# Six-rotor crop-spraying drone

## Who needs it
Farm contractors and dealers' hire fleets spray plots that are too small, steep or wet for a tractor. One person brings the drone in a pick-up and flies it alone.

## What it must do
- Carry 10 litres (10 kg) of spray.
- Take off at no more than 25 kg, the limit of most operators' permits.
- Give 118 N of peak thrust from each rotor.
- Hover at 25 kg on 3.3 kW, for at least 8 minutes on a charge.
- Spray at up to 3.5 bar, and at least 2 L/min in all.

## Size and handling
- Ready to fly: within a 2.2 m circle.
- Stowed under a load cover: 1.1 x 1.0 m in plan, 620 mm high.
- Made ready from stowed by one person in five minutes, without tools.

## What it must fit
- Two of the customers' six-cell packs: 22.2 V, 16 Ah, 208 x 72 x 94 mm, 2.1 kg each, used as one 44.4 V supply.
- The trade's nozzle mount, two M3 screws 28.4 mm apart, and 8 mm spray hose.

## Where it works
- Pesticide, liquid fertiliser, dust and sun; hosed down after each job.
- Lands in stubble on slopes of up to 15 degrees.
- A motor or an arm is changed in a barn with hand tools and no soldering.

## Making and price
- 4,000 a year, at a middle price: cost matters, but so does a season without breakdowns.
- We are a plastics moulder with a light-metal shop.
- Side cores in our moulds move only square to the mould's sides. We neither stock nor cut carbon tube.

**Design reasoning**

## What 25 kg leaves for liquid

Frame, motors and spray gear come to 12.5 kg and the packs to 4.2 kg: 16.7 kg dry. That leaves 25 - 16.7 = 8.3 litres. The tank still holds 10, and structure and drives are meant to bear 10, but the longest level mark on its tail is at 8 litres, because the parts as drawn add up to nearer 17 kg, which uses up the last 0.3 kg.

The other load cases are:
- **Full thrust:** 118 N up at one rotor. Six give 708 N, 2.9 times the weight at 25 kg.
- **Hover:** 245 N / 6 = 41 N a rotor.
- **Tank and packs:** about 16 kg hangs under the body when the tank is full.

## Propellers against the 2.2 m circle

In a hexagon, neighbouring rotors are as far apart as each is from the centre. I put them at 703.5 mm with blades that reach 292 mm. The discs pass 119 mm apart, and the whole sweeps 1.99 m.

Six such discs have 1.61 m2. Ideal hover power is 245^1.5 / sqrt(2 x 1.225 x 1.61) = 1.93 kW, so 3.3 kW asks for 59 % overall. With 508 mm discs the ideal power is 2.2 kW, which asks for 67 %. I keep the larger ones.

## Layout choices

| Question | Taken | Weighed | Why the other loses |
|---|---|---|---|
| Stowing the arms | Fold sideways by 114 degrees | Fold down | The spray rods reach 258 mm below the arms. Folded down at a hinge 330 mm out, they swing in to 72 mm from the centre, under the tank |
| Arm lock | Threaded sleeve over a split cone | Lever latch | Thrust gives 118 x 0.3735 = 44 N m at the pin; over a 41 mm joint one hook would pull 1.1 kN, and its wear becomes play until someone adjusts it |
| Packs | On the tank, under the body | On the deck | The body's top is at 510 mm. Over deck and 16 mm controller, upright packs end at 622 mm; laid flat they end at 600, but cover the satellite receiver |
| Centre | One ribbed moulding | Two plates with clamps between | Six pairs of clamps to make and line up; 4,000 a year pays for the mould |
| Arm tubes | Aluminium, 1 mm wall | Carbon | At the same wall it would save about 0.35 kg, but we can't cut it |

## Six sockets that the mould can't draw

The arms leave the body every 60 degrees, so four of the six sockets point where no side core of ours can go. Each socket is therefore a liner, moulded first and laid into the body's mould. Its end is a threaded collet, which a collar closes on the tube. Four screws into rivet nuts hold each tube, and nothing crosses the way of the leads.

The inner tube is a 35 mm rounded square. At the collet it sees 118 x 0.5195 = 61 N m; over a section modulus of 1,100 mm3 that is 55 MPa. The outer tube, 30 mm round, sees 118 x 0.2635 = 31 N m where it leaves the hinge: 31,100 / 639 = 49 MPa. Both are far below the yield of 6061-T6, about 240 MPa. The inner tube's rivet-nut holes at the hinge govern: 118 x 0.4265 = 50 N m gives 46 MPa, and some 140 at a hole's edge. Fatigue there is still to be worked out.

## An arm joint without play

The pivot stands 30 mm beside the arm. Open, two half shells meet and form a cone that narrows by 3 mm over 32. A sleeve on an M40 x 3 thread squeezes them together. It can go 6.5 mm beyond its normal place, which takes up 0.6 mm on the diameter. Eleven turns free it. The folded tube snaps into a clip on the next arm's hinge.

## Rotor, motor and pod

The propeller sits directly on an outrunner; a gear would add mass and wear. I take 6,500 rpm at full thrust, so hover needs 6,500 x sqrt(41/118) = 3,830 rpm. At 85 % motor efficiency, 550 W of supply gives 468 W / 401 rad/s = 1.2 N m, against 1.6 rated. Full thrust needs 1.2 x 118/41 = 3.5 N m, against 4.2 peak. Two 10 x 22 x 6 ball bearings carry the shaft.

Each blade pulls outward with an estimated 2.4 kN. It turns on an 8 mm steel sleeve nut, held in hub and plate: 2,400 / (2 x 37.7 mm2) = 32 MPa in shear. Bending is worse: 2,400 x 18.2 / 8 = 5,460 N mm, over 47 mm3 116 MPa. The blade's nylon eye needs a sum for notch, fatigue and heat, then a spin test.

The speed controller sits in a finned aluminium pod under the motor. Foam, a silicone bung, an O-ring and a grommet close the pod. Air flows through the coated winding outside it.

## Tank, legs and spray line

The tank hangs between four legs, splayed by 19 degrees, on M6 bolts. Steel sleeves take the bolts' preload, so the tank isn't crushed; the clamps' nylon feet do carry it, and the torque must allow for their creep. The packs slide out to the rear.

A 3.5 bar diaphragm pump feeds four nozzles, under the side and front arms. Rubber mounts let the rods give when crop strikes them. Size 015 nozzles pass about 0.6 L/min each at 3 bar, 2.4 in all.

## Current and leads

Hover takes 3,300 / 44.4 = 74 A. Full throttle is limited to 6 x 65 = 390 A, for seconds; the packs are rated at 400, under 3 % more, so their heat and sag must be measured. The two battery plugs are keyed and wired alike, so either pack fits either side. Arm leads run inside the tubes with over 70 mm of slack, of which folding takes 60. The main leads lie beside their returns, to spare the compass.

## Pieces

| Pieces | Material | Process | What it asks of the shape |
|---|---|---|---|
| Body, liners | PA6-GF30 | Moulded, liners laid in | Draft on the body's ribs |
| Hinges, collars, sleeves | PA6-GF30 | Moulded; threads turned | A relief beside the outer hinge's thread |
| Leg sockets, tank clamps, tees | PA6-GF30 | Moulded, seats reamed | Bores left undersize |
| Blades | PA6-GF30 | Moulded, paired by moment | Blunt edges, gate on the root |
| Canopy | ASA | Moulded | Slots for shrinkage |
| Tank | HDPE | Blow-moulded, drilled | 2.6 mm wall, closed bosses for hot-pressed inserts |
| Cap, outlet nut, tether ring | PP | Moulded | Loose threads for a blown neck |
| Pods, motor base, bell, hub | Aluminium A380 | Die-cast, machined | Draft; stock on running faces |
| Arm tubes, legs, skids, rods | Aluminium 6061-T6 | Sawn, drilled in jigs; rods slotted | Straight tube only |
| Battery plate | Aluminium 5052-H32 | Laser-cut | Flat; handled edges broken |
| Hose clips, plug holders | PA6 | Moulded | Slit bands |
| Board cover, mount plates, parking clips | PA6-GF30 | Moulded | Draft |
| Motor shafts | Stainless steel 303 | Turned | One chucking from the bar |
| Hub plates | Aluminium 5052-H32 | Stamped | Flat |
| Deck | ABS | Die-cut | Flat |
| Distribution board | FR4, heavy copper | Etched, soldered | Flat |
| Tether, skid plugs | TPE | Moulded | Plain parting |
| Skid sleeves | Foam | Cut from tube | Plain tube |
| Seals, rod mounts | Foam, silicone | Die-cut, moulded | Hard stops set the squeeze on body, pods and rod mounts |

Stators, magnet rings, bearings, speed controllers, packs, pump, flow meter, nozzles, fittings and flight electronics are bought.

## Building and mending it

1. Fit board and cover to the body from below, then legs and skids.
2. Build arms and pods aside, push the arms in, screw them and tighten the collars.
3. Fit out the tank and bolt it up from below. Add rods and hoses.
4. Plug in the arms, then fit deck, electronics and canopy.
5. Strap in the packs; propellers go on last, with both battery plugs pulled.

The pod opens with seven screws, and the motor's phase leads end in a plug. An arm's power leads unplug under the deck, and its throttle lead at the flight controller.

## Check against the brief

| Target | Verdict |
|---|---|
| 10 litres, 10 kg | Met by the drives: at 27 kg hover takes 1.3 of 1.6 N m. The tank is marked to 10 litres; the strength of its ledges and clamps is to be worked out |
| 25 kg at take-off | **Missed with a full tank: 26.7 to 27 kg.** 8 litres makes 24.7 to 25 kg, with no sure margin, and the switch and fuses asked for below come on top; to be weighed. Ten litres ask for 15 kg dry, so 1.7 to 2 kg and the mass of switch and fuses must come out of frame, motors and spray gear, of which carbon arms would give only 0.35. Question to the buyer before release: must that be found, at a higher price, or will less than 8 litres a flight do? |
| 118 N a rotor | Not shown: the torque suffices, but 550 W x (118/41)^1.5 = 2.7 kW takes 60 of the 65 A allowed, and too much once the packs sag below 41 V; the limit must be settled by their measured voltage |
| 3.3 kW in hover | To be tested; needs 59 % overall |
| 8 minutes | To be tested; 80 % of 16 Ah at 74 A gives 10 |
| 3.5 bar, 2 L/min | To be tested |
| 2.2 m circle | Met: 1.99 m |
| Stowed size | Met: about 0.96 x 0.88 m, 560 mm high, of 1.1 x 1.0 m and 620 mm |
| Five minutes, no tools | No tools needed; time to be tested, with 66 turns of sleeve |
| Packs, nozzle mount, hose | Met: 2 x 72 mm of packs on a 157 mm plate, 10 mm clear above; M3 screws 28.4 mm apart; 8 mm ports |
| 15 degree slope, stubble | Met standing: the centre of mass is below 438 mm and the skids are 256 mm out, so it tips beyond 30. Hard landings to be tested. Only 83 mm is clear under the outlet elbow: the buyer must say how tall the stubble is, and the elbow be raised or guarded to suit |
| Washing, chemicals, dust, sun | To be tested; UV-stable grades are still to be specified |
| Motor or arm changed without soldering | Met, if the arm is changed complete with its pod |
| Middle price | Not costed; parts and moulds must be priced at 4,000 a year |
| Season without breakdowns | Not shown: needs sums for fatigue and creep in the nylon joints, and an endurance run |

A second need is missed, and I can't accept that: the battery plugs are the only isolator and the packs' fuses open only on a short, so whoever plugs in has his hands among the propellers as the motors come live, and a lesser fault can set an arm's leads alight. Before release the motors' supply needs a switch that is worked from outside the propellers and can't drop out in flight, and each arm a fuse; their mass comes off the liquid, and the 8 litre mark moves down to suit. To be worked out for the switch are a type that carries 74 A in hover and 390 A for seconds, and a place for its handle. Each fuse must pass 65 A for seconds, yet open before the arm's 12 AWG leads overheat, and break the packs' full short-circuit current; it also needs a place beside the crowded board where it can be changed without soldering. The model doesn't have the switch or the arm fuses yet, and its mark is still at 8 litres.

Weak spots that stay open:
- The middle gap between nozzles is 704 mm and the outer ones are 352, so evenness needs a spray test; if the middle is thin, the inner nozzles must be larger.
- The feet of many ribs in the body are drawn sharp inside, where they would crack first; the mould must therefore be ordered with R 0.7 stoned onto the cores' ends, which the model lacks.

design.py (build123d, millimetres) builds the pieces and their assembly, and ends with product, the parts list, where each made piece names the folder of its shop programs. Part 1 of 4:

FILE: design.py
"""Six-rotor crop sprayer, 10 litres. The nose points to -x; arms 1 to 6 follow anticlockwise from 30 degrees."""
import math
from functools import cache

from build123d import *


# ---- Layout
ARM_Z = 480                                   # arm axes above the floor
ARM_ANGLES = range(30, 360, 60)
ROTOR_R = 703.5
HINGE_R, PIN_OFFSET, FOLD = 330, 30, 114
SPRAY_ARMS = (2, 3, 4, 5)
PROP_ANGLES = (117, 70, 14, 107, 60, 155)
DRAFT, CAST_DRAFT = 0.6, 2
M3_CLEAR, M4_CLEAR, M6_CLEAR, INSERT_D, TAPPING_PILOT = 3.4, 4.5, 6.4, 4, 2.4
TUBE_FIT, SQUARE_FIT, SEAT_RIB = 0.1, 0.3, 7  # a tube's play in a machined and in a moulded seat, and the ribs that it lies on
TUBE_NUT_D, TUBE_NUT_HEAD, TUBE_NUT_LENGTH, TUBE_NUT_NECK = 5, 6, 7, 2.5   # M3 rivet nuts in the arm tubes

# ---- Body: z from the arm axes, r along an arm
FACE_R, FACE_HALF, TAIL_HALF, WAIST = 168, 33, 32, (66, 132)
BODY_TOP, BODY_KNEE, BODY_BOTTOM, BODY_CHAMFER = 30, -24, -42, 16
WALL, WEB, RIB = 2.4, 2, 1.1
RIB_COVE, SHELL_COVE, COVE_SINK = 0.7, 0.8, 0.05   # radii in the cells' upright corners and the leg bays, and along the sockets' shells, where they run out just inside the rib
WELL_R, WELL_POST_R, WELL_POST_ANGLES, POST_D = 58, 70, (60, 120, 240, 300), 8.5
RIB_RINGS, RIB_SIDE, RIB_BAY = (80, 101, 124, 146), 21, 47
RIB_TIP = RIB_RINGS[2] / math.cos(math.radians(30))   # at nose and tail the ribs meet in a square post
BAY_Y, KEEL_X, KEEL_HALF, KEEL_WALL = 81, 149, 32, 2
ROOT_R, ROOT_SCREWS, ROOT_SEAT, ROOT_BOSS_D = 104, (113, 135), 23, 9.5   # the tubes' depth in the body
SPIGOT_D, SPIGOT_PITCH, SPIGOT_END, CONDUIT_D = 48, 2, 184, 24   # under the collars
COLLET_FROM, COLLET_TIP, COLLET_ANGLE, COLLET_SLIT, JAW_GROOVE = 178.5, 42.6, 15, 10, (2.6, 2)   # the spigot is slit into four jaws, which the collar's cone closes on the tube
LINER_WALL, ROOT_SHELL = 1.8, 43.4            # slides draw only square to the mould, so the six sockets are liners moulded in
LINER_COVE, LINER_RELIEF = 0.8, 0.3           # the radius at the conduit's root and round the socket's floor, where it stops the tube; how far the floor lies behind the tube
CANOPY_POST_R, CANOPY_POST_TOP = 157, 37
TAIL_LAMP_Z, TAIL_LAMP_STEM = 17, 10
FLUTES, FLUTE_PITCH, FLUTE_W, FLUTE_DEPTH, FLUTE_TOP = 8, 7.5, 5, 1.2, -13   # round the lower edge of nose and tail
ANTENNA_Z, ANTENNA_ALONG, ANTENNA_REACH, ANTENNA_LENGTH, SMA_D, SMA_PITCH = 18, 13, 30, 135, 6.35, 0.706   # on the faces beside the rear arms; SMA jacks
JACK_OUT, JACK_FLATS, JACK_FLANGE, JACK_WASHER, JACK_NUT, SMA_MATED = 8.5, 8, 2, 0.6, 1.7, 5   # a long jack, with room for washer and nut; two ribs hold its hexagon
COLLAR_D, COLLAR_FROM, COLLAR_LENGTH, COLLAR_MOUTH, COLLAR_THREAD, COLLAR_RIBS = 53, 169.5, 17, 1, 10.5, 40

# ---- Canopy: z from its rim; each tier is (x of its crest, its height there, radius of its crown)
CANOPY_WALL, SEAL_T, SEAL_GAP = 1.6, 3, 2       # closed-cell foam, squeezed by a third
CANOPY_COVE, RIM_COVE, TIER_COVE = 0.8, 2, 1.2   # radii under the roof, in the rim's corners, and at the foot of each tier
CANOPY_SLOT = (4.2, 3.6)                      # under the screws' heads; the slots point to the middle, and take 1.2 of shrinkage across the canopy
GATE_PAD, GATE_Z = (20, 3.5), 2               # an upright patch of the tail's wall, on which the gate lies clear of the seal
BRIM, SHOULDER, HAUNCH, SPINE = (0, 26, 900), (-20, 41, 440), (0, 35, 520), (-20, 48, 460)
SHOULDER_PLAN = [(-185, -62), (-20, -128), (50, -122), (5, -60), (5, 60), (50, 122), (-20, 128), (-185, 62)]
HAUNCH_PLAN = [(-40, -116), (60, -114), (185, -70), (185, 70), (60, 114), (-40, 116)]
SPINE_PLAN = [(-190, -42), (-30, -88), (190, -48), (190, 48), (-30, 88), (-190, 42)]

# ---- Deck, board and cover
DECK_PLAN, DECK_CORNER, DECK_T, DECK_SLOT_X, DECK_SLOT = [(110, 26), (44, 68)], 8, 2, 44, (39, 13)
COVER_R, COVER_DEPTH, COVER_WALL, COVER_BOSS_D = 58, 7, 2, 5.6
BOARD_R, BOARD_T, BOARD_Z, BOARD_HOLE_R = 50, 2, -38, 47
BOARD_HOLE_ANGLES, BOARD_WAY, XT90_PITCH, XT90_PIN, XT30_PITCH = (60, 120, 240, 300), 13, 11, 5, 5
ARM_SOCKET_R, AUX_SOCKETS, MAIN_PADS = 36, [(-36, 0), (36, 0)], [(9, 10), (9, -10)]
MAIN_LEAD, MAIN_BOLT, MAIN_LUG_T, MAIN_LUG_REACH, MAIN_LUG_DROP = 7.5, 6, 1.5, 11, 8   # 6 AWG leads on angled ring lugs
TERMINAL_D, TERMINAL_HEAD, TERMINAL_HEAD_T, TERMINAL_PROUD = 11, 14, 1.5, 1            # copper bushes soldered through the board, so that the bolts clamp only metal
TERMINAL_HOLE = TERMINAL_D + 0.2
M6_WASHER_T, DISC_SPRING_T = 1.6, 1.75        # a DIN 6796 spring, 2 high when free, keeps 4 kN on each lug
GROMMET_HOLE, GROMMETS = 14, [(x + MAIN_LUG_REACH, y) for x, y in MAIN_PADS]             # wide enough for the lugs
SPRAY_SOCKET, SPRAY_SOCKET_D, DRAIN_D = (-16, 0), 16, 2      # an M12 power socket for the pump
METER_SOCKET, METER_SOCKET_D = (-39, 0), 10                  # an M8 socket for the flow meter
PUMP_LEAD, METER_LEAD = 6, 3.5                               # one jacketed cable is moulded into each plug
ARM_LEAD, THROTTLE_LEAD, BUNG_LANES = 4.2, 2, (3.2, -3.2, 8)   # an arm's sleeved leads, and where they pass their bung

# ---- Arms: x from the hinge pin
INNER, INNER_CORNER, OUTER_D = 35, 12, 30
TUBE_WALL, LEG_WALL = 1, 1.5
SOCKET, SOCKET_CORNER, SOCKET_LENGTH, BULKHEAD = 41.4, 15, 65, 3
HINGE_SCREWS, EAR_TOP, EAR_R, PIN_D, WALL_RIBS = (-53, -27), 26.5, 8, 5, (-15, -7.5, 7.5, 15)
SHELL_ROOT, SHELL_TIP, SHELL_END, SHELL_GROOVES = 43.4, 40.4, 43, (13, 20, 27)
CONE_FROM, CONE_END, CONE_GRIP = 9, SHELL_END - 2, 0.04   # the cone that the sleeve squeezes
SHELL_BORES, SHELL_FILLET = (31, 36), 6       # each half shell is thickest at its root, and is blended into it
LOCK_THREAD, LOCK_PITCH, LOCK_TURNS = 40, 3, 11   # a coarse thread on the outer half's barrel
BARREL_END, BARREL_SCREW, BARREL_NOSE, THREAD_FROM, THREAD_END = 110, 102, 35, 51, 96
RELIEF_FROM, RELIEF_D, RELIEF_R = 46.5, 36.2, 1.5   # the thread ends in a groove, into which the sleeve's thread can run on
TAKE_UP = 6.5                                 # so far the sleeve can go on before it meets knuckle or groove: 0.6 on the cone's diameter, for scatter and wear
SLEEVE_THREAD = RELIEF_FROM + 1 + TAKE_UP
SLEEVE_FROM, SLEEVE_END, SLEEVE_D, SLEEVE_RIBS, SLEEVE_BAND = 13, 66, 49, 24, 5
OUTER_TUBE_FROM, LUG, LUG_HALF = 47, (-10, -28), 16.5
CLIP_WIDTH, CLIP_WALL, CLIP_JAW, CLIP_BARB = 12, 3.5, 2.9, 1.5   # the two barbs hold with about 30 N; a folded arm weighs 13
JAW_ROOT, JAW_RISE, JAW_SLOT = 18, 12, 1.6    # slots part the jaws from the lattice, so that they are strained by only 1 %
INNER_CLIP_R, OUTER_CLIP_R, HOSE_D, HOSE_DROP, BAND_HEAD, BAND_LUG = 236, 584, 8, 31, 4.5, 13

# ---- Pod: x from the rotor axis, z from the arm axis
HEAD_R, HEAD_TOP, HEAD_BOTTOM, FIN_BOTTOM, FIN_T = 38, 12, -14, -21, 1.1
POD_WALL, CLAMP_WALL = 1.6, 2
NECK_END, TUBE_END, NOSE_END, NOSE_HALF = -90, -42, 50, 19
CLAMP_SCREWS = [(x, y) for x in (-83, -73) for y in (-20.5, 20.5)]
NOSE_SCREWS, LOCATING_X, FIN_PITCH, CLAMP_GAP = [(44.5, -14), (44.5, 14)], -58, 5, 0.5
NECK_HOOPS, HOOP_HEIGHT = (-50, -45), 1.5     # two of the neck's fins run on over its crown
POD_GASKET_T, POD_GASKET_W, NOSE_STOP_D = 1.5, 3.2, 5.4   # closed-cell foam between the castings, squeezed by a third; the tube and two collars are its stops
POD_MOUTH, POD_LANES, SEAL_SQUEEZE = 18, [(2.8, -2), (-2.8, -2), (6.3, 2)], 0.6   # a bung shuts tube and pod round the arm's leads
ROD_SCREW_PITCH = 28.4                        # the pod's standard nozzle mount, 2 x M3
POD_LAMP_HALF, POD_LAMP_DEPTH = 13, 10
NOSE_THREAD, ROD_THREAD, BASE_THREAD, TAP_ROOM = 10, 5.8, 5.2, 0.8   # M3, all blind
MOTOR_D, STATOR_D, STACK, STATOR_BORE, SLOTS, MAGNETS = 69.4, 62, 15, 28, 24, 28   # a 6215 stator
BASE_T, BASE_BOSS, BASE_PILOT, PILOT_D, BASE_SCREW_R, BASE_PAD, STACK_Z = 2.5, 7.7, 2.5, 25, 18, 3.6, 8   # the bosses stand under the stator's yoke, inside the winding
BASE_RING, BASE_CORD, BASE_GROOVE = 62, 1.5, (2.1, 1.15)   # an O-ring under the motor, squeezed by 23 %
PHASE_HOLE, PHASE_SLOT, PHASE_CORNER = (-22, 0), (9, 23), 1.5   # passes an MR60 plug
PHASE_LEAD, PHASE_PITCH, PHASE_FLANGE, PHASE_RECESS = 3.2, 7, 1, 1   # a grommet shuts it; its flange lies between motor and housing
SHAFT_D, BEARING_D, BEARING_W, RING_SPLIT = 10, 22, 6, 13.8                        # 6900 bearings
PRELOAD_GAP, SHAFT_SHORT = 1, 0.5             # room for the wave spring under the upper bearing; the shaft ends inside the lower one
RING_Z, RING_BORE, BELL_Z, MOTOR_TOP = 16.5, 66, 39, 45
VENT, VENT_R = (1.3, 3.8), 31                 # the groove round the bell, from its underside, by which the cooling air leaves
VANES, VANE_T, VANE_TIP, BELL_WALL = 12, 1.5, 1, 2   # a fan under the bell, 2 over the end turns, draws it in below the magnet ring and up through the winding
PILLAR, PILLAR_R, PILLAR_CORNER, PILLAR_GUSSET_R = (4.4, 5.4), 30.7, 1.2, 29.6   # each vane ends in a pillar, whose gusset carries the skirt and the magnet ring past the groove
HUB_SCREWS = [(x, y) for x in (-4.5, 4.5) for y in (-10.5, 10.5)]
PIVOT_R, HUB_T, HUB_HALF, PLATE_T, ROOT_T, ROOT_HALF, ROOT_PLAY = 23, 5, 15, 2.5, 6, 14, 0.3
EYE_D, EYE_T, GATE_FLAT = 14.4, 10, 0.6        # a boss round the blade's pivot; the gate's stub lies on a flat, clear of the hub
BUSH_D, BUSH_HEAD, BUSH_SEAT = 8, 11, 1.2     # a steel sleeve nut through both jaws of the hub bears the blade's pull of 2.4 kN
WASHER_D, WASHER_T, WAVE_GAP, BLADE_SWING = 14, 0.5, 0.5, 92
# 23 x 8.8 inch blade: x from the pivot, leading edge, trailing edge, thickness, pitch angle
BLADE = [(12, 13, -13, 5.5, 0), (20, 13, -13, 5.5, 1), (34, 14, -18, 5.8, 10), (56, 17, -27, 5.9, 19), (85, 20, -32, 5.8, 18), (130, 18, -29, 4.8, 14),
         (180, 15, -23, 3.5, 10), (222, 11, -17, 2.4, 8), (252, 7, -13, 1.7, 7), (269, 0, -9, 1.3, 7)]
BLADE_SECTION = {0: 0, 0.08: 0.8, 0.25: 1, 0.5: 0.64, 0.75: 0.2, 1: 0}   # thickness along the chord; the mass lies forward, against flutter
BLADE_EDGE, BLADE_CAMBER = 0.9, 0.04          # blunt edges

# ---- Drop rods: z from the arm axis
ROD_D, ROD_TOP, ROD_END, MOUNT_END, ROD_SLOT = 16, -40, -208, -74, (-112, -80)
ROD_PIN_Z, NOZZLE_BODY, UNION_HALF = -58, 30, 16
NOZZLE_PORT, HOSE_BORE, HOSE_GRIP = 18, 5, 14   # the nozzle's push-in port stands up inside the rod
ROD_HOSE = dict(bend_z=-126, large_r=60, lean=25, straight=36, small_r=30, turn=40)
MOUNT_FLANGE, MOUNT_SQUEEZED, MOUNT_PLATE_T, MOUNT_POST_D = 3, 2.5, 2.5, 5.4

# ---- Landing gear: s runs down a leg from the body's pad
LEG_X, LEG_D, LEG_SPLAY, SKID_Y, SKID_HALF, FOAM_D, FOAM_FROM = 66, 20, 19, 256, 262, 32, 90
FITTING_D, FITTING_FLAT, FLANGE_T, FOAM_BORE = 27, 14, 4, 19
PAD_Z = ARM_Z + BODY_KNEE
LEG_LENGTH = (PAD_Z - FOAM_D / 2) / math.cos(math.radians(LEG_SPLAY))
PAD_Y = SKID_Y - LEG_LENGTH * math.sin(math.radians(LEG_SPLAY))
PAD_SCREWS = [(x, y) for x in (-19, 19) for y in (-16, 12)]
LEG_FROM, LEG_SHORT, SOCKET_DEPTH, SOCKET_BOLT, TEE_BOLT, TEE_HEIGHT, TEE_HALF = 8, 12, 52, 36, 30, 42, 22
PINCH_SLIT, PINCH_Y, PINCH_LUG, PINCH_HALF = 1.6, 16.5, 8, 5   # leg sockets and tank clamps are slit, and drawn shut by two screws through lugs
SOCKET_PINCHES, CLAMP_PINCHES = (-32, -45), (14, 30)
HOLDER_S, HOLDER_REACH, HOLDER_HALF, LEG_CLIP_S = 98, 26, 7, 135

# ---- Tank: z from the lower edge of its belt; a facet is (a point, the bearing and the rise of its normal)
TANK_Z, TANK_WALL, TANK_ROUND, TANK_COVE, TANK_TOP, LEDGE, TRAY = 210, 2.6, 6, 3, 95, 26, 82
FILLER, FILLER_TILT, FILLER_D, FILLER_HEIGHT, NOSE_R = (-218, 0, 84), 10, 100, 31.7, 62
FILLER_WAIST, WAIST_ZS, NECK_COVE = 98.5, (10.5, 13.5), 2   # a groove keeps the tether ring under the thread
NEEDLE_BOSS, NEEDLE_BOSS_D, NEEDLE_PLUG_T = (-65, 0, -7), 10, 1.5   # from the filler: the blow needle enters on the parting line, above the liquid, and a plug is spun in
NEEDLE_BORE, NEEDLE_DEPTH = 6, 5              # the blown hole is drilled round for the plug's shank
OUTLET, OUTLET_D, OUTLET_PITCH, OUTLET_LENGTH = (-80, 0, -76), 40, 3, 16
OUTLET_BORE, OUTLET_SEAL_D = 25, 35.5         # the neck's end is a flat lip; seal and tail pass inside the crests of the nut's thread (36.8)
BELT_CORNER, REAR_CORNER = (-112, 159, 0), (159, 88, 0)
TANK_SIDES = [((0, 0, TANK_TOP), 0, 90), ((0, 157, LEDGE), 90, 24), (BELT_CORNER, 90, 3)]
TAIL_RISES = (15, -38)
TANK_HULL = [*TANK_SIDES, (BELT_CORNER, 90, -50), (BELT_CORNER, 100, -57), (BELT_CORNER, 127, 3), *((REAR_CORNER, 0, rise) for rise in TAIL_RISES),
             (REAR_CORNER, 31, 15), (REAR_CORNER, 31, -40), (OUTLET, 0, FILLER_TILT - 90), (FILLER, 180, 90 - FILLER_TILT), ((-277, 0, 60), 180, -45), ((-245, 60, 72), 108, 48)]
TANK_SHOULDERS = [*TANK_SIDES, ((-142, 0, TANK_TOP), 180, 30), ((-114, 150, LEDGE), 134, 24), ((0, 0, 5), 0, -90), ((80, 0, 0), 0, 0)]
TANK_TRAY = [((0, 0, TRAY), 0, -90), ((0, 83, TRAY), 90, -15), ((-124, 0, TRAY), 180, -18)]
TANK_RECESS = [((0, 0, LEDGE), 0, -90), ((0, 131, LEDGE), 270, -8), ((92, 0, LEDGE), 0, -8), ((-92, 0, LEDGE), 180, -16)]
TANK_NOTCH = [((0, 0, TRAY), 0, -90), ((32, 0, TRAY), 0, -30), ((-32, 0, TRAY), 180, -30)]
TANK_POCKET = [((0, 0, 44), 0, -90), ((0, 114, 44), 270, -8), ((18, 0, 44), 0, -16), ((-18, 0, 44), 180, -16)]
CLAMP_SCREW_Y, CLAMP_HEIGHT, CLAMP_BOLT = 143, 38, 22
TANK_BOLT, TANK_SEAT_Z, TUNNEL_D, TUNNEL_WEB, TUNNEL_DRAFT, SCALLOP_R = 6, -2, 10.5, 1.5, 2, 19   # at each leg a bolt goes up through a closed tunnel in the ledge, and the tank lies on its washer
TANK_SLEEVE_D, TANK_WASHER_D = 10, 18         # the bolt draws a metal sleeve against the clamp's foot, so that the tank isn't crushed
SEAT_HALF = TANK_WASHER_D / 2 + 6
TANK_SEAT = [((0, 0, TANK_SEAT_Z), 0, 90), ((0, CLAMP_SCREW_Y - SEAT_HALF, TANK_SEAT_Z), 270, 14), ((SEAT_HALF, 0, TANK_SEAT_Z), 0, 18), ((-SEAT_HALF, 0, TANK_SEAT_Z), 180, 18)]
PUMP_X, PUMP_SCREWS = 158, [(x, y) for x in (-28, 28) for y in (-10, 42)]   # from the outlet, along the tank's floor
TANK_INSERT_D, TANK_INSERT_LENGTH, TANK_INSERT_THREAD = 8, 9, 8   # blind inserts in closed bosses of the wall; the blow moulder can't hold inserts, so they are pressed in hot
TANK_INSERT_HOLE, TANK_INSERT_DEPTH = TANK_INSERT_D - 0.5, TANK_INSERT_LENGTH + 1.5   # under the knurl, and with a well for the melt
METER_X, METER_Y, METER_SCREWS = 84, 66, [(x, -18) for x in (-20, 20)]     # likewise
SPARE_SCREWS, TAIL_SCREW_Y, TAIL_SCREW_ZS = [(75, 103), (-75, 103), (-143, 40)], 28, (66, 16, -14, -36)   # inserts for accessories
LITRE_MARKS = [(28, 14), (38, 30), (49, 14), (61, 22)]   # height and length of the ticks for 7 to 10 litres; the longest is the fill for 25 kg
CAP_D, CAP_FROM, CAP_TOP, CAP_WALL, CAP_FLUTES, CAP_PITCH, CAP_THREAD = 120, 14, 37, 2.5, 12, 6, 15
CAP_BORE, NUT_BORE = FILLER_D + 1.2, OUTLET_D + 1   # moulded threads, with room for a blown neck's scatter
GASKET_D, GASKET_BORE, GASKET_T = CAP_BORE + 0.2, 88, 4   # closed-cell foam, squeezed by 30 %
RING_D, RING_HEIGHT, RING_WINDOW, RING_LUG, TETHER_W, TETHER_T = 114, 13, (30, 5), 3, 14, 2
TETHER_PATH = dict(flat=14, rise=30, small_r=10, straight=18, large_r=22)
PACK_X, PACK = -6, (208, 72, 94)
PLATE_HALF, PLATE_FROM, PLATE_TO, BATTERY_PLATE_T, PLATE_SCREWS = 78.5, -119.5, 100, 2, [(-115, 0), (115, 0)]
TAB_HALF, TAB_END, FINGER_X, FINGER_D = 26, 152, 137, 18
THUMB_SLOT, EDGE_BREAK = 8.5, 0.3             # the slot under the thumb screw takes 2 each way of the tank's shrinkage; edges that hand and straps meet are broken
STRAP_XS, STRAP_W, STRAP_T = (PACK_X - 60, PACK_X + 60), 25, 1.5


# ---- Shapes that several pieces use
ALONG, FLIP = Rot(0, 90, 0), Rot(180, 0, 0)


def tan(angle):
    return math.tan(math.radians(angle))


def polar(angle, r, across=0):
    """The point r along a bearing and so far to its left."""
    v = Vector(r, across).rotate(Axis.Z, angle)
    return v.X, v.Y


def all_round(quarter):
    """A whole outline from its first quarter."""
    half = [*quarter, *((-x, y) for x, y in reversed(quarter))]
    return [*half, *((x, -y) for x, y in reversed(half))]


def inset(points, depth):
    """An anticlockwise outline moved inward, with mitred corners."""
    corners, moved = [Vector(p) for p in points], []
    for before, here, after in zip(corners[-1:] + corners, corners, corners[1:] + corners[:1]):
        a, b = (Vector(0, 0, 1).cross(way).normalized() for way in (here - before, after - here))
        moved.append(here + (a + b) * (depth / (1 + a.dot(b))))
    return [(p.X, p.Y) for p in moved]


def prism(points, *levels):
    """An outline lofted through levels of (z, inset), with plane sides."""
    rims = [[(x, y, z) for x, y in inset(points, depth)] for z, depth in levels]
    sides = [(low[k - 1], low[k], high[k], high[k - 1]) for low, high in zip(rims, rims[1:]) for k in range(len(points))]
    return Solid(Shell([Face(Wire.make_polygon(corners)) for corners in (rims[0], *sides, rims[-1])]))


def hexagon(apothem):
    return [polar(a, apothem / math.cos(math.radians(30))) for a in range(0, 360, 60)]


def peg(d, start, end, draft=0):
    """A round boss or pin of diameter d at start, which narrows by the draft toward its end."""
    way = Vector(end) - Vector(start)
    plane = Plane(start, z_dir=way)
    return Solid.make_cone(d / 2, d / 2 - way.length * tan(draft), way.length, plane) if draft else Solid.make_cylinder(d / 2, way.length, plane)


def rib(a, b, tip, root, thickness=RIB, draft=DRAFT):
    """A rib from a to b in plan, which thickens from its tip to its root."""
    way = Vector(*b) - Vector(*a)
    side, thin, thick = Vector(0, 0, 1).cross(way).normalized(), thickness / 2, thickness / 2 + abs(tip - root) * tan(draft)
    section = [Vector(*a, z) + side * w for w, z in ((-thin, tip), (thin, tip), (thick, root), (-thick, root))]
    return Solid.extrude(Face(Wire.make_polygon(section)), way)


def square_bar(size, corner, x0, x1, draft=0):
    """A rounded square along x, of that size at x1, which widens by the draft toward x0."""
    grow = abs(x1 - x0) * tan(draft)
    with BuildPart() as bar:
        with BuildSketch(Plane.YZ.offset(x0) if x1 > x0 else Plane.ZY.offset(-x0)):
            RectangleRounded(size + 2 * grow, size + 2 * grow, corner + grow)
        extrude(amount=abs(x1 - x0), taper=draft)
    return bar.part


def ribbed_seat(core, lead_in, size, ribs, width):
    """The core of a tube's seat along x. Its sides have draft; its grooves leave straight ribs, on which the tube lies."""
    with BuildPart() as seat:
        add(core)
        with Locations(ALONG):
            with PolarLocations(size / 2 + 2, ribs):
                Box(4, width, 600, mode=Mode.SUBTRACT)
        add(lead_in)
    return seat.part


def square_core(floor, mouth, cove=0):
    out, size = math.copysign(1, mouth - floor), INNER + SQUARE_FIT
    bar = square_bar(size + 0.1, INNER_CORNER, mouth + 60 * out, floor, DRAFT)
    if cove:
        bar = bar.fillet(cove, bar.edges().filter_by_position(Axis.X, floor - 0.01, floor + 0.01))
    return ribbed_seat(bar, square_bar(size - 0.1, INNER_CORNER, mouth, mouth - 0.6 * out, 45), size, 4, SEAT_RIB)


def undersize(d, mouth, floor):
    """The core of a round seat that is reamed to d afterwards."""
    return peg(d - 0.2, mouth, floor, DRAFT)


def reamed_seat(d, mouth, floor):
    """A blind reamed hole, with what its drill leaves of the floor."""
    way = (Vector(floor) - Vector(mouth)).normalized()
    return peg(d, mouth, floor) + peg(d - 0.3, floor, Vector(floor) + way * 1.2, 59)


def turned(profile):
    """A profile of (r, z) revolved about z."""
    with BuildPart() as part:
        with BuildSketch(Plane.XZ):
            with BuildLine():
                Polyline(*profile, close=True)
            make_face()
        revolve(axis=Axis.Z)
    return part.part


def ring(outside, bore, z0, z1):
    return turned([(bore / 2, z0), (outside / 2, z0), (outside / 2, z1), (bore / 2, z1)])


def hose(path, outside, bore):
    with BuildPart() as part:
        with BuildSketch(Plane(path @ 0, z_dir=path % 0)):
            Circle(outside / 2)
            Circle(bore / 2, mode=Mode.SUBTRACT)
        sweep(path=path)
    return part.part


def creases(solid, way, least=10):
    """The edges of a solid whose faces turn outward (way 1) or inward (way -1) by more than the least angle."""
    sides = {}
    for face in solid.faces():
        for edge in face.edges():
            sides.setdefault(edge, []).append((face, edge))

    def turn(first, second):
        (face, edge), point = first, first[1] @ 0.5
        a, b = face.normal_at(point), second[0].normal_at(point)
        return math.copysign(a.get_angle(b), a.cross(b).dot(edge % 0.5))

    return ShapeList(edge for edge, pair in sides.items() if len(pair) == 2 and way * turn(*pair) > least)


def coved(rooms):
    """Pockets with their upright corners rounded."""
    return [room.fillet(RIB_COVE, [edge for edge in creases(room, 1) if abs((edge % 0.5).Z) > 0.95]) for room in rooms.solids()]


def standing(*size):
    """A box on z = 0, added to the piece that is being built."""
    return Box(*size, align=(Align.CENTER, Align.CENTER, Align.MIN))


# ---- Body
BODY_PLAN = all_round([(FACE_R, TAIL_HALF), polar(30, FACE_R, -FACE_HALF), polar(30, FACE_R, FACE_HALF), WAIST, (FACE_HALF, FACE_R)])
LEG_PADS = [Rot(0, 0, turn) * Pos(x, PAD_Y) for turn in (0, 180) for x in (LEG_X, -LEG_X)]
WELL_POSTS = [polar(a, WELL_POST_R) for a in WELL_POST_ANGLES]
ANTENNA_WALL = WALL + 0.45


def antenna_seat(side):
    """On the outside of a face beside a rear arm, with z outward and x down."""
    corner, waist = (Vector(x, side * y, ANTENNA_Z) for x, y in (polar(30, FACE_R, FACE_HALF), WAIST))
    along = (waist - corner).normalized()
    out = along.cross(Vector(0, 0, side))
    return Plane(corner + along * ANTENNA_ALONG - out * 0.25, x_dir=(0, 0, -1), z_dir=out).location


ANTENNA_SEATS = [antenna_seat(side) for side in (1, -1)]


def jack_ribs():
    """Two ribs inside the wall at each antenna, between which the jack's hexagon can't turn."""
    across = (JACK_FLATS + RIB) / 2 + 0.15
    ends = [[(seat * Pos(0, y, z)).position for z in (-1, -ANTENNA_WALL - JACK_FLANGE - 0.5)] for seat in ANTENNA_SEATS for y in (across, -across)]
    return [rib((a.X, a.Y), (b.X, b.Y), ANTENNA_Z + JACK_FLATS / 2, BODY_KNEE) for a, b in ends]


def rib_lines():
    """The web of ribs: rings round the well, three ribs along each socket, and spokes between the arms."""
    lines, far = [], FACE_R + 5
    for a in ARM_ANGLES:
        for r in RIB_RINGS:
            left = right = r * tan(30) + 0.4
            if r > RIB_RINGS[1]:
                left, right = (left if r == RIB_RINGS[2] and (a + turn) % 180 == 0 else RIB_SIDE for turn in (30, -30))
            lines.append((polar(a, r, -right), polar(a, r, left)))
        lines += [(polar(a, WELL_R, t), polar(a, far, t)) for t in (-RIB_SIDE, 0, RIB_SIDE)]
        lines += [(polar(a, RIB_RINGS[1], t), polar(a, far, t)) for t in (-RIB_BAY, RIB_BAY)]
        lines.append((polar(a + 30, WELL_R), polar(a + 30, RIB_TIP if (a + 30) % 180 == 0 else far)))
    return lines


def tip_posts(top):
    return [Pos(x, 0) * prism(all_round([(WALL / 2, WALL / 2)]), *sorted([(top, 0), (0, -abs(top) * tan(DRAFT))])) for x in (RIB_TIP + 0.8, -RIB_TIP - 0.8)]


def socket_shells(tip, root):
    """The body's shells round a liner's conduit and socket, along +x, blended into the web and the three ribs along them on the side of the ribs' tips."""
    step, shells = RIB_RINGS[1], []
    for start, end, bar in ((WELL_R, step, peg(CONDUIT_D + 8, (WELL_R, 0, 0), (step, 0, 0))), (step, FACE_R, square_bar(ROOT_SHELL, 16, step, FACE_R))):
        with BuildPart() as shell:
            add([bar, *(rib((start, t), (end, t), tip, root, RIB - 2 * COVE_SINK) for t in (-RIB_SIDE, 0, RIB_SIDE))])
            with Locations(((start + end) / 2, 0)):
                Box(end - start, 2 * RIB_SIDE, WEB - 2 * COVE_SINK)
            fillet([edge for edge in creases(shell.solid(), -1) if edge.center().Z * tip > 0 and edge.distance_to(bar) < 0.01], SHELL_COVE)
        shells.append(shell.part)
    return shells


def socket_core():
    """The room for an inner tube and its leads, along +x."""
    return square_core(ROOT_R - LINER_RELIEF, SPIGOT_END, LINER_COVE) + peg(CONDUIT_D, (ROOT_R + 1, 0, 0), (WELL_R - 2, 0, 0), DRAFT)


def collet_d(r):
    """The diameter of the collet's cone."""
    return COLLET_TIP + 2 * (SPIGOT_END - r) * tan(COLLET_ANGLE)


def collet_slits():
    """Slits at the corners of the tube, and a groove that cores out each jaw."""
    slits = [rib(polar(a, INNER / 2 - 3), polar(a, SPIGOT_D / 2 + 1), FACE_R + 1, SPIGOT_END + 1, COLLET_SLIT) for a in range(45, 360, 90)]
    grooves = [rib(polar(a, INNER / 2 - 3), polar(a, INNER / 2 + JAW_GROOVE[1]), FACE_R - 3, SPIGOT_END + 1, JAW_GROOVE[0]) for a in range(0, 360, 90)]
    return [ALONG * cut for cut in slits + grooves]


@cache
def liner_outside():
    with BuildPart() as liner:
        add([square_bar(INNER + 2 * LINER_WALL, INNER_CORNER + LINER_WALL, FACE_R - 1, ROOT_R - LINER_WALL, DRAFT),
             peg(CONDUIT_D + 2 * LINER_WALL, (ROOT_R - LINER_WALL, 0, 0), (WELL_R - 2, 0, 0), DRAFT)])
        fillet(creases(liner.solid(), -1), LINER_COVE)
        add([peg(SPIGOT_D, (FACE_R - 1, 0, 0), (COLLET_FROM, 0, 0)), peg(collet_d(COLLET_FROM), (COLLET_FROM, 0, 0), (SPIGOT_END, 0, 0), COLLET_ANGLE)])
    return liner.part


def make_root_liner():
    with BuildPart() as liner:
        add(liner_outside())
        add([socket_core(), *collet_slits()], mode=Mode.SUBTRACT)
        with Locations(*((r, 0, 0) for r in ROOT_SCREWS)):
            Hole(M3_CLEAR / 2)
    return liner.part


def flute():
    """A shallow groove down the tail's face and on under its chamfer."""
    floor = [(0, FLUTE_TOP + 1), (FLUTE_DEPTH, FLUTE_TOP), (FLUTE_DEPTH + 0.4, BODY_KNEE), (FLUTE_DEPTH + BODY_CHAMFER, BODY_BOTTOM), (-1, BODY_BOTTOM)]
    with BuildPart() as groove:
        with BuildSketch(Plane.XZ):
            Polygon(*((FACE_R - depth, z) for depth, z in floor), align=None)
        extrude(amount=FLUTE_W / 2, both=True)
    return groove.part


@cache
def body_moulding():
    """The body as the mould's steel sees it, with the room of the liners filled."""
    side = RIB_SIDE + 0.5
    bay_corner = (BAY_Y - WALL - side * math.cos(math.radians(30))) * 2
    keel, keel_room = (all_round([(KEEL_X, KEEL_HALF), polar(30, KEEL_X, -side), polar(30, FACE_R - 4, -side), polar(30, FACE_R - 4, side),
                                  polar(30, bay_corner + 2 * (WALL - wall), side), (side, BAY_Y - wall), (side, FACE_R - 4)]) for wall in (WALL, KEEL_WALL))
    bay = [(side + WALL, BAY_Y), polar(30, bay_corner + WALL * tan(15), side + WALL), polar(30, 200, side + WALL), (side + WALL, 200)]
    bays = [[(sx * x, sy * y) for x, y in bay[::sx * sy]] for sx in (1, -1) for sy in (1, -1)]
    arms = [Rot(0, 0, a) for a in ARM_ANGLES]
    screws = [polar(a, r) for a in ARM_ANGLES for r in ROOT_SCREWS]
    pad_screws = [(pad * Pos(*p)).position for pad in LEG_PADS for p in PAD_SCREWS]

    with BuildPart() as upper_cells:
        add(prism(BODY_PLAN, (BODY_BOTTOM + 7, BODY_CHAMFER - 2), (BODY_KNEE + 1, WALL + 1.2), (BODY_TOP + 1, WALL + 0.5)))
        add([prism(keel, (BODY_BOTTOM, -WALL - 0.3), (WEB / 2, -WALL + 0.2)),
             *(prism(b, (BODY_BOTTOM, -2), (BODY_KNEE + WALL, -1.7)) for b in bays),
             prism(hexagon(WELL_R + WALL), (0, -0.5), (BODY_TOP + 2, 0))], mode=Mode.SUBTRACT)
        add([*(rib(a, b, BODY_TOP + 2, BODY_BOTTOM) for a, b in rib_lines()), *tip_posts(BODY_TOP + 2), *jack_ribs()], mode=Mode.SUBTRACT)
        add(coved(upper_cells.part), mode=Mode.REPLACE)
        add([arm * shell for shell in socket_shells(BODY_TOP + 2, BODY_BOTTOM) for arm in arms], mode=Mode.SUBTRACT)
        add([*(peg(ROOT_BOSS_D + 0.6, (*p, 0), (*p, BODY_TOP + 2), DRAFT) for p in screws),
             *(peg(POST_D, (p.X, p.Y, BODY_KNEE), (p.X, p.Y, BODY_KNEE + 10), 1) for p in pad_screws)], mode=Mode.SUBTRACT)

    with BuildPart() as lower_cells:
        add(prism(keel_room, (BODY_BOTTOM - 1, 0), (-WEB / 2, 0.5)))
        add(prism(hexagon(WELL_R + WALL), (BODY_BOTTOM - 2, -0.1), (0, -0.6)), mode=Mode.SUBTRACT)
        slots = [(polar(a, RIB_RINGS[3], k * RIB_SIDE / 3), polar(a, FACE_R, k * RIB_SIDE / 3)) for a in ARM_ANGLES for k in (-2, -1, 1, 2)]
        add([*(rib(a, b, BODY_BOTTOM - 2, 0) for a, b in rib_lines() + slots), *tip_posts(BODY_BOTTOM - 2)], mode=Mode.SUBTRACT)
        add(coved(lower_cells.part), mode=Mode.REPLACE)
        add([arm * shell for shell in socket_shells(BODY_BOTTOM - 2, 0) for arm in arms], mode=Mode.SUBTRACT)
        add([peg(ROOT_BOSS_D + 0.6, (*p, 0), (*p, BODY_BOTTOM - 2), DRAFT) for p in screws], mode=Mode.SUBTRACT)

    with BuildPart() as body:
        add(prism(BODY_PLAN, (BODY_BOTTOM, BODY_CHAMFER), (BODY_KNEE, 0.4), (0, 0), (BODY_TOP, 0.5)))
        rooms = [prism(b, (BODY_BOTTOM - 1, 0), (BODY_KNEE, 0.3)) for b in bays]
        add([*(room.fillet(RIB_COVE, room.edges().filter_by(lambda edge: edge.center().Z > BODY_BOTTOM)) for room in rooms),
             prism(hexagon(WELL_R), (BODY_BOTTOM - 1, -0.5), (0, 0), (BODY_TOP + 1, -0.4))], mode=Mode.SUBTRACT)
        add([Rot(0, 0, a) * Pos(0, (k - (FLUTES - 1) / 2) * FLUTE_PITCH) * flute() for a in (0, 180) for k in range(FLUTES)], mode=Mode.SUBTRACT)
        add([upper_cells.part, lower_cells.part], mode=Mode.SUBTRACT)
        # posts for canopy, deck and cover
        add([*(arm * peg(POST_D + 0.4, (CANOPY_POST_R, 0, ROOT_SHELL / 2 - 1), (CANOPY_POST_R, 0, CANOPY_POST_TOP), DRAFT) for arm in arms),
             *(turned([(0, BODY_BOTTOM), (POST_D / 2, BODY_BOTTOM), (POST_D / 2 + 0.5, 0), (POST_D / 2, BODY_TOP), (0, BODY_TOP)]).moved(Pos(*p)) for p in WELL_POSTS)])
        # root screws from above and below; holes for the inserts; the tail lamp's seat
        post_hole = turned([(0, BODY_BOTTOM), (INSERT_D / 2, BODY_BOTTOM), (INSERT_D / 2, BODY_BOTTOM + 6.5), (1.6, 0), (INSERT_D / 2, BODY_TOP - 6.5), (INSERT_D / 2, BODY_TOP), (0, BODY_TOP)])
        insert_hole = turned([(0, 0), (INSERT_D / 2, 0), (INSERT_D / 2, -6.5), (1.8, -12), (0, -12)])
        add([*(peg(M3_CLEAR, (*p, -ROOT_SEAT), (*p, ROOT_SEAT)) for p in screws), *(peg(6, (*p, seat), (*p, end), -DRAFT) for p in screws for seat, end in ((ROOT_SEAT, BODY_TOP), (-ROOT_SEAT, BODY_BOTTOM))),
             *(arm * Pos(CANOPY_POST_R, 0, CANOPY_POST_TOP) * insert_hole for arm in arms), *(Pos(*p) * post_hole for p in WELL_POSTS),
             *(peg(INSERT_D, (p.X, p.Y, BODY_KNEE), (p.X, p.Y, BODY_KNEE + 7.5)) for p in pad_screws),
             peg(TAIL_LAMP_STEM, (FACE_R + 1, 0, TAIL_LAMP_Z), (FACE_R - 6, 0, TAIL_LAMP_Z))], mode=Mode.SUBTRACT)
    return body.part


@cache
def make_body():
    with BuildPart() as body:
        add(body_moulding())
        add([*(Rot(0, 0, a) * liner_outside() for a in ARM_ANGLES), *(seat * peg(6.5, (0, 0, 1), (0, 0, -ANTENNA_WALL - 1)) for seat in ANTENNA_SEATS)], mode=Mode.SUBTRACT)
    return body.part


def make_root_collar():
    """It stands 1.5 off the body; each turn closes the collet by 1.1."""
    top, small, large = COLLAR_LENGTH, collet_d(COLLAR_FROM + COLLAR_LENGTH) / 2, collet_d(COLLAR_FROM + COLLAR_THREAD) / 2
    with BuildPart() as collar:
        add(turned([(SPIGOT_D / 2 + 0.5, 0), (COLLAR_D / 2, 0), (COLLAR_D / 2 - 0.3, top - 2), (COLLAR_D / 2 - 2.3, top), (small, top),
                    (large, COLLAR_THREAD), (SPIGOT_D / 2, COLLAR_THREAD), (SPIGOT_D / 2, COLLAR_MOUTH)]))
        with BuildSketch():
            with PolarLocations(COLLAR_D / 2 - 0.1, COLLAR_RIBS):
                Rectangle(2.2, 2.2)
        extrude(amount=top - 3, taper=1)
    return collar.part


# ---- Canopy
def canopy_form(depth):
    """The dome, so far inside its skin: a brim, shoulders, haunches and a spine, each with its own crown."""
    def crown(tier):
        x, height, radius = tier
        return Pos(x, 0, height - radius) * Rot(90, 0, 0) * Rot(0, 0, -90) * Solid.make_sphere(radius - depth)

    low = -3 if depth else 0
    with BuildPart() as form:
        add(prism(BODY_PLAN, (low, 0.5 + depth + low * tan(4)), (60, 0.5 + depth + 60 * tan(4))))
        with BuildPart(mode=Mode.INTERSECT):
            add(Solid.make_box(400, 400, 80, Plane((-200, -200, -10))) & crown(BRIM))
            for plan, tier in ((SHOULDER_PLAN, SHOULDER), (HAUNCH_PLAN, HAUNCH), (SPINE_PLAN, SPINE)):
                add(prism(plan, (1, depth * 1.2), (49, depth * 1.2 + 48 * tan(32))) & crown(tier))
    return form.part


@cache
def make_canopy():
    seat = CANOPY_POST_TOP - BODY_TOP - SEAL_GAP
    posts = [polar(a, CANOPY_POST_R) for a in ARM_ANGLES]
    with BuildPart() as room:
        add(canopy_form(CANOPY_WALL))
        add([peg(12.4, (*p, 30), (*p, seat), 2) for p in posts], mode=Mode.SUBTRACT)
        fillet([edge for way in (1, -1) for edge in creases(room.solid(), way) if abs((edge % 0.5).Z) > 0.95], RIM_COVE)
        fillet([edge for edge in creases(room.solid(), 1, 40) if edge.center().Z > 0], CANOPY_COVE)
    with BuildPart() as canopy:
        add(canopy_form(0))
        fillet(creases(canopy.solid(), -1, 40), TIER_COVE)
        with Locations((FACE_R - 1, 0)):
            standing(1, *GATE_PAD)
        add([room.part, *(peg(8.6, (*p, 30), (*p, seat + CANOPY_WALL), 2) for p in posts)], mode=Mode.SUBTRACT)
        with BuildSketch():
            with PolarLocations(CANOPY_POST_R, len(ARM_ANGLES), ARM_ANGLES[0]):
                SlotOverall(*CANOPY_SLOT)
        extrude(amount=12, mode=Mode.SUBTRACT)
    return canopy.part


SEAL_OUTLINE, SEAL_OPENING = inset(BODY_PLAN, 0.3), inset(BODY_PLAN, 3.8)


def make_canopy_seal():
    with BuildPart() as seal:
        with BuildSketch():
            Polygon(*SEAL_OUTLINE, align=None)
            Polygon(*SEAL_OPENING, align=None, mode=Mode.SUBTRACT)
        extrude(amount=SEAL_T)
    return seal.part


def make_deck():
    with BuildPart() as deck:
        with BuildSketch() as plan:
            Polygon(*all_round(DECK_PLAN), align=None)
            fillet(plan.vertices(), DECK_CORNER)
            with Locations(*WELL_POSTS):
                Circle(M3_CLEAR / 2, mode=Mode.SUBTRACT)
            with Locations((DECK_SLOT_X, 0), (-DECK_SLOT_X, 0)):
                SlotCenterToCenter(*DECK_SLOT, rotation=90, mode=Mode.SUBTRACT)
        extrude(amount=DECK_T)
    return deck.part


BOARD_HOLES = [polar(a, BOARD_HOLE_R) for a in BOARD_HOLE_ANGLES]
COVER_Z, COVER_FLANGE, COVER_EAR = BODY_BOTTOM - SEAL_GAP, WELL_R + 6, 7


def cover_plan():
    with BuildSketch() as plan:
        Polygon(*hexagon(COVER_FLANGE), align=None)
        with Locations(*WELL_POSTS):
            Circle(COVER_EAR)
    return plan.sketch


def make_cover_gasket():
    with BuildPart() as gasket:
        with BuildSketch():
            add(cover_plan())
            Polygon(*hexagon(COVER_R - 1 - COVER_WALL), align=None, mode=Mode.SUBTRACT)
            with Locations(*WELL_POSTS):
                Circle(COVER_BOSS_D / 2, mode=Mode.SUBTRACT)
        extrude(amount=SEAL_T)
    return gasket.part


def make_board_cover():
    """A tray under the well, with posts for the distribution board; z = 0 is the gasket's face, and four bosses stop on the body."""
    with BuildPart() as cover:
        extrude(cover_plan(), amount=-COVER_WALL)
        add([peg(COVER_BOSS_D, (*p, 0), (*p, SEAL_GAP), 1) for p in WELL_POSTS])
        add(prism(hexagon(COVER_R - 1), (-COVER_DEPTH, 1), (-1, 0)))
        add(prism(hexagon(COVER_R - 1 - COVER_WALL), (COVER_WALL - COVER_DEPTH, 0.8), (0, -0.1)), mode=Mode.SUBTRACT)
        add([peg(6.8, (*p, 1 - COVER_DEPTH), (*p, BOARD_Z - COVER_Z), 1) for p in BOARD_HOLES])
        add([peg(TAPPING_PILOT, (*p, BOARD_Z - COVER_Z), (*p, COVER_WALL + 0.5 - COVER_DEPTH)) for p in BOARD_HOLES], mode=Mode.SUBTRACT)
        with Locations(*WELL_POSTS):
            Hole(M3_CLEAR / 2)
        with Locations(*GROMMETS):
            Hole(GROMMET_HOLE / 2)
        with Locations(SPRAY_SOCKET):
            Hole(SPRAY_SOCKET_D / 2 + 0.1)
        with Locations(METER_SOCKET):
            Hole(METER_SOCKET_D / 2 + 0.1)
        Hole(DRAIN_D / 2)
    return cover.part


def make_distribution_board():
    with BuildPart() as board:
        with BuildSketch():
            Polygon(*hexagon(BOARD_R), align=None)
            with Locations(*BOARD_HOLES):
                Circle(1.6, mode=Mode.SUBTRACT)
            with Locations(SPRAY_SOCKET):
                Circle(BOARD_WAY / 2, mode=Mode.SUBTRACT)
            with Locations(*(polar(a, ARM_SOCKET_R, side * XT90_PITCH / 2) for a in ARM_ANGLES for side in (1, -1))):
                Circle(XT90_PIN / 2, mode=Mode.SUBTRACT)
            with Locations(*MAIN_PADS):
                Circle(TERMINAL_HOLE / 2, mode=Mode.SUBTRACT)
            with Locations(*((x + side * XT30_PITCH / 2, y) for x, y in AUX_SOCKETS for side in (1, -1))):
                Circle(2.7 / 2, mode=Mode.SUBTRACT)
        extrude(amount=BOARD_T)
    return board.part


# ---- Arms
INNER_TUBE_LENGTH = HINGE_R - BULKHEAD - ROOT_R
OUTER_TUBE_LENGTH = ROTOR_R + TUBE_END - HINGE_R - OUTER_TUBE_FROM
QUARTERS = [Rot(a, 0, 0) for a in range(0, 360, 90)]
INNER_SCREWS = [*((HINGE_R + x, q) for x in HINGE_SCREWS for q in range(4)), *((r, q) for r in ROOT_SCREWS for q in (0, 2))]   # radius and quarter
INNER_NUTS = [Pos(r - ROOT_R, 0) * QUARTERS[q] * Pos(0, 0, INNER / 2) for r, q in INNER_SCREWS]
OUTER_NUTS = [*(Pos(BARREL_SCREW - OUTER_TUBE_FROM, 0) * turn * Pos(0, 0, OUTER_D / 2) for turn in QUARTERS[1::2]),
              Pos(OUTER_TUBE_LENGTH + LOCATING_X - TUBE_END, 0, OUTER_D / 2)]

def make_inner_tube():
    with BuildPart() as tube:
        with BuildSketch(Plane.YZ):
            RectangleRounded(INNER, INNER, INNER_CORNER)
            RectangleRounded(INNER - 2 * TUBE_WALL, INNER - 2 * TUBE_WALL, INNER_CORNER - TUBE_WALL, mode=Mode.SUBTRACT)
        extrude(amount=INNER_TUBE_LENGTH)
        with Locations(*INNER_NUTS):
            CounterSinkHole(TUBE_NUT_D / 2, TUBE_NUT_HEAD / 2, 3, 90)
    return tube.part


def make_outer_tube():
    with BuildPart() as tube:
        with BuildSketch(Plane.YZ):
            Circle(OUTER_D / 2)
            Circle(OUTER_D / 2 - TUBE_WALL, mode=Mode.SUBTRACT)
        extrude(amount=OUTER_TUBE_LENGTH)
        with Locations(*OUTER_NUTS):
            CounterSinkHole(TUBE_NUT_D / 2, TUBE_NUT_HEAD / 2, 3, 90)
    return tube.part


def shell_ends(side):
    """x of the root and of the tip of the outer (side 1) or the inner (side -1) half shell."""
    return (SHELL_END + 0.5, 0.4) if side > 0 else (0, SHELL_END - 0.5)


def cone_d(x):
    """The diameter of the two half shells together."""
    return SHELL_ROOT + (SHELL_TIP - SHELL_ROOT) * (x - CONE_FROM) / (CONE_END - CONE_FROM)


def shell_hollow(side):
    """The inside of a half shell, which runs straight out on its open side."""
    with BuildPart() as hollow:
        for x, d in zip(shell_ends(side), SHELL_BORES):
            with BuildSketch(Plane.YZ.offset(x)):
                with Locations((-side * SOCKET / 2, 0)):
                    SlotCenterToCenter(SOCKET, d)
        loft(ruled=True)
    return hollow.part


def half_shell(side):
    """One half of the cone that the lock sleeve is screwed over. Its edges sweep into its root, and its tip is rounded to clear those of the other half."""
    (root, tip), r = shell_ends(side), SHELL_FILLET
    with BuildPart() as shell:
        with BuildSketch():
            with BuildLine():
                Polyline(*((x, side * d / 2) for x, d in [(-1, 0), (SHELL_END + 1, 0), (SHELL_END + 1, LOCK_THREAD), (CONE_END, SHELL_TIP), (CONE_FROM, SHELL_ROOT), (-1, SOCKET - 0.6)]), close=True)
            make_face()
            if side < 0:
                with Locations(*((x, -cone_d(x) / 2 - 0.6) for x in SHELL_GROOVES)):
                    RegularPolygon(2, 4, mode=Mode.SUBTRACT)
        revolve(axis=Axis.X)
        with BuildSketch() as plan:
            with BuildLine():
                Polyline((tip, 0), (root, 0), (root, -side * SOCKET), (root + side * 2, -side * SOCKET), (root + side * 2, side * SOCKET), (tip, side * SOCKET), close=True)
            make_face()
            fillet(plan.vertices().filter_by_position(Axis.Y, 0, 0), r)
        extrude(amount=SOCKET, both=True, mode=Mode.INTERSECT)
        add(shell_hollow(side), mode=Mode.SUBTRACT)
    return shell.part


def hinge_core():
    return square_core(-BULKHEAD, -SOCKET_LENGTH) + peg(SHELL_BORES[0] - 1, (-BULKHEAD - 1, 0, 0), (0, 0, 0))


def make_inner_hinge():
    top, plug_x = SOCKET / 2, sum(HINGE_SCREWS) / 2
    with BuildPart() as upper_ear:
        with BuildSketch(Plane.XY.offset(top)):
            Polygon((-21, -5), (-3, -5), (7.6, PIN_OFFSET - 2.4), (-3.2, PIN_OFFSET + 7.3), (-21, PIN_OFFSET - 1), align=None)
            with Locations((0, PIN_OFFSET)):
                Circle(EAR_R)
        extrude(amount=EAR_TOP - top, taper=1.5)
        with BuildSketch(Plane.XY.offset(EAR_TOP)):   # a fan of pockets round the pin
            with Locations((0, PIN_OFFSET)):
                for a in (200, 228, 256):
                    Polygon(polar(a - 7, 8), polar(a - 10, 18), polar(a + 10, 18), polar(a + 7, 8), align=None)
            with Locations((-11, 4)):
                Rectangle(14, 13)
        extrude(amount=-3.5, taper=2, mode=Mode.SUBTRACT)
        add([peg(12, (plug_x, 0, top - 1.5), (plug_x, 0, top + 1), 5), peg(10, (*LUG, 0), (*LUG, LUG_HALF), DRAFT), rib(LUG, (LUG[0], 8 - top), LUG_HALF - 2, 0, 3.5)])
        add(peg(M3_CLEAR - 0.2, (*LUG, 0), (*LUG, LUG_HALF), -DRAFT), mode=Mode.SUBTRACT)
    with BuildPart() as hinge:
        add([square_bar(SOCKET, SOCKET_CORNER, -SOCKET_LENGTH, 0), half_shell(-1), upper_ear.part, upper_ear.part.mirror(Plane.XY)])
        with BuildSketch(Plane.XY.offset(-top)):   # the wall that ties the ears
            Polygon((-20.5, 4), (-17, 4), (-17.5, PIN_OFFSET - 2), (-20, PIN_OFFSET - 2), align=None)
        extrude(amount=SOCKET)
        with BuildSketch(*(Plane.XY.offset(z) for z in WALL_RIBS)):   # and its ribs
            Polygon((-24, 12), (-20, 12), (-20, PIN_OFFSET - 2.5), (-22.5, PIN_OFFSET - 2.5), align=None)
        extrude(amount=0.75, both=True)
        add(hinge_core(), mode=Mode.SUBTRACT)
        with Locations(*(Pos(x, 0, 0) * turn for x in HINGE_SCREWS for turn in QUARTERS[:2])):
            Hole(M3_CLEAR / 2)
        with Locations((0, PIN_OFFSET)):
            Hole((PIN_D + 0.1) / 2)
    return hinge.part


BARREL_BORE, KNUCKLE_HALF = OUTER_D + 1.5 * TUBE_FIT, SOCKET / 2 - 0.2


def barrel_core():
    """The core of the tube's seat, which is bored afterwards, and of the way for the leads."""
    return undersize(BARREL_BORE, (BARREL_END, 0, 0), (OUTER_TUBE_FROM, 0, 0)) + peg(27, (SHELL_END + 0.5, 0, 0), (OUTER_TUBE_FROM + 1, 0, 0))


def outer_hinge_moulding():
    r = LOCK_THREAD / 2
    with BuildPart() as hinge:
        add([half_shell(1), ALONG * turned([(0, SHELL_END + 0.5), (r, SHELL_END + 0.5), (r, THREAD_END),
                                            (BARREL_NOSE / 2, THREAD_END + 2.5), (BARREL_NOSE / 2, BARREL_END - 0.5), (BARREL_NOSE / 2 - 0.5, BARREL_END), (0, BARREL_END)])])
        for tip in (KNUCKLE_HALF, -KNUCKLE_HALF):
            add([peg(13, (0, PIN_OFFSET, 0), (0, PIN_OFFSET, tip), DRAFT), rib((3.4, 5), (3.4, PIN_OFFSET - 3), tip, 0, 5)])
        add([shell_hollow(1), barrel_core(), *(peg(4.3, (0, PIN_OFFSET, 0), (0, PIN_OFFSET, z), -DRAFT) for z in (KNUCKLE_HALF, -KNUCKLE_HALF))],
            mode=Mode.SUBTRACT)
        with Locations(Pos(BARREL_SCREW, 0, 0) * QUARTERS[1]):
            Hole(M3_CLEAR / 2)
    return hinge.part


def make_outer_hinge():
    with BuildPart() as hinge:
        add(outer_hinge_moulding())
        with BuildSketch():   # the thread's relief
            with Locations((RELIEF_FROM, RELIEF_D / 2)):
                RectangleRounded(THREAD_FROM - RELIEF_FROM, LOCK_THREAD - RELIEF_D, RELIEF_R, align=Align.MIN)
        revolve(axis=Axis.X, mode=Mode.SUBTRACT)
        add([peg(BARREL_BORE, (OUTER_TUBE_FROM, 0, 0), (BARREL_END, 0, 0)), peg(BARREL_BORE + 1, (BARREL_END, 0, 0), (BARREL_END - 1, 0, 0), 45)], mode=Mode.SUBTRACT)
        with Locations((0, PIN_OFFSET)):
            Hole((PIN_D + 0.1) / 2)   # reamed
    return hinge.part


def make_lock_sleeve():
    length, thread, mouth, band = SLEEVE_END - SLEEVE_FROM, SLEEVE_THREAD - SLEEVE_FROM, 0.8, SLEEVE_D / 2 + 1.5
    with BuildPart() as sleeve:
        add(turned([(cone_d(SLEEVE_FROM) / 2 + 0.6, 0), (band, 0), (band - 0.1, SLEEVE_BAND), (SLEEVE_D / 2 - 0.1, SLEEVE_BAND), (SLEEVE_D / 2 - 0.6, length - 10), (SLEEVE_D / 2 - 2, length),
                    (LOCK_THREAD / 2, length), (LOCK_THREAD / 2, thread), ((SHELL_TIP - CONE_GRIP) / 2, CONE_END - SLEEVE_FROM), ((cone_d(SLEEVE_FROM + mouth) - CONE_GRIP) / 2, mouth)]))
        with BuildSketch(Plane.XY.offset(SLEEVE_BAND)):
            with PolarLocations(SLEEVE_D / 2 - 0.25, SLEEVE_RIBS):
                Rectangle(3, 3.8)
        extrude(amount=length - SLEEVE_BAND - 12, taper=0.8)
    return sleeve.part


# The folded tube of the arm before, as the parking clip's bolt sees it
FOLDED = Rot(0, 0, -60) * Pos(HINGE_R, PIN_OFFSET) * Rot(0, 0, FOLD) * Pos(0, -PIN_OFFSET)
CLIP_REACH = (FOLDED.inverse() * Pos(HINGE_R + LUG[0], LUG[1])).position.Y


def make_parking_clip():
    """x runs from the bolt to the parked tube, y is up. Each jaw has a barb."""
    r, top, half = OUTER_D / 2 + 0.05, LUG_HALF + CLIP_WALL, CLIP_WIDTH / 2
    barb, seat = math.sqrt(r ** 2 - (r - CLIP_BARB) ** 2), r - JAW_ROOT * tan(JAW_RISE) - JAW_SLOT

    def jaw(x, above=0):
        """A point so far above the jaw's inner face, at x from the tube."""
        return CLIP_REACH + x, r + min(x, 0) * tan(JAW_RISE) + above

    def both_sides(half_outline):
        Polygon(*half_outline[::-1], *((x, -y) for x, y in half_outline), align=None)

    with BuildPart() as clip:
        with BuildSketch():
            both_sides([(6.5, LUG_HALF), (-5.5, LUG_HALF), (-5.5, top), (14, top), jaw(-JAW_ROOT, CLIP_JAW), jaw(0, CLIP_JAW), jaw(barb, CLIP_JAW - CLIP_BARB),
                        jaw(15, 4.5), jaw(16, 2.5), jaw(barb, -CLIP_BARB), jaw(0, -2 * CLIP_BARB)])
            with Locations((CLIP_REACH, 0)):
                Circle(r, mode=Mode.SUBTRACT)
            with BuildSketch(mode=Mode.SUBTRACT) as slots:
                Polygon(jaw(-JAW_ROOT, -JAW_SLOT), (CLIP_REACH, seat), jaw(-2), jaw(-JAW_ROOT), align=None)
                fillet(slots.vertices().sort_by(Axis.X)[:2], 0.6)
                mirror(about=Plane.XZ)
        extrude(amount=half, dir=(0, 0, 1), taper=1)
        with BuildSketch(Plane.XY.offset(half)):   # a lattice of pockets
            both_sides([(9, top - 2), (14, top - 2), jaw(-JAW_ROOT - 3, 2), (CLIP_REACH - JAW_ROOT - 3, seat - 1.6), (CLIP_REACH - r - 2.2, seat - 1.6)])
            with Locations((28, 0)):
                with GridLocations(10, 0, 3, 1):
                    Rectangle(1.8, 40, mode=Mode.SUBTRACT)
                with GridLocations(0, 10, 1, 2):
                    Rectangle(70, 1.8, mode=Mode.SUBTRACT)
        extrude(amount=1.2 - half, taper=1, mode=Mode.SUBTRACT)
        mirror(about=Plane.XY)
        with Locations(QUARTERS[1]):
            Hole(M3_CLEAR / 2)
    return clip.part
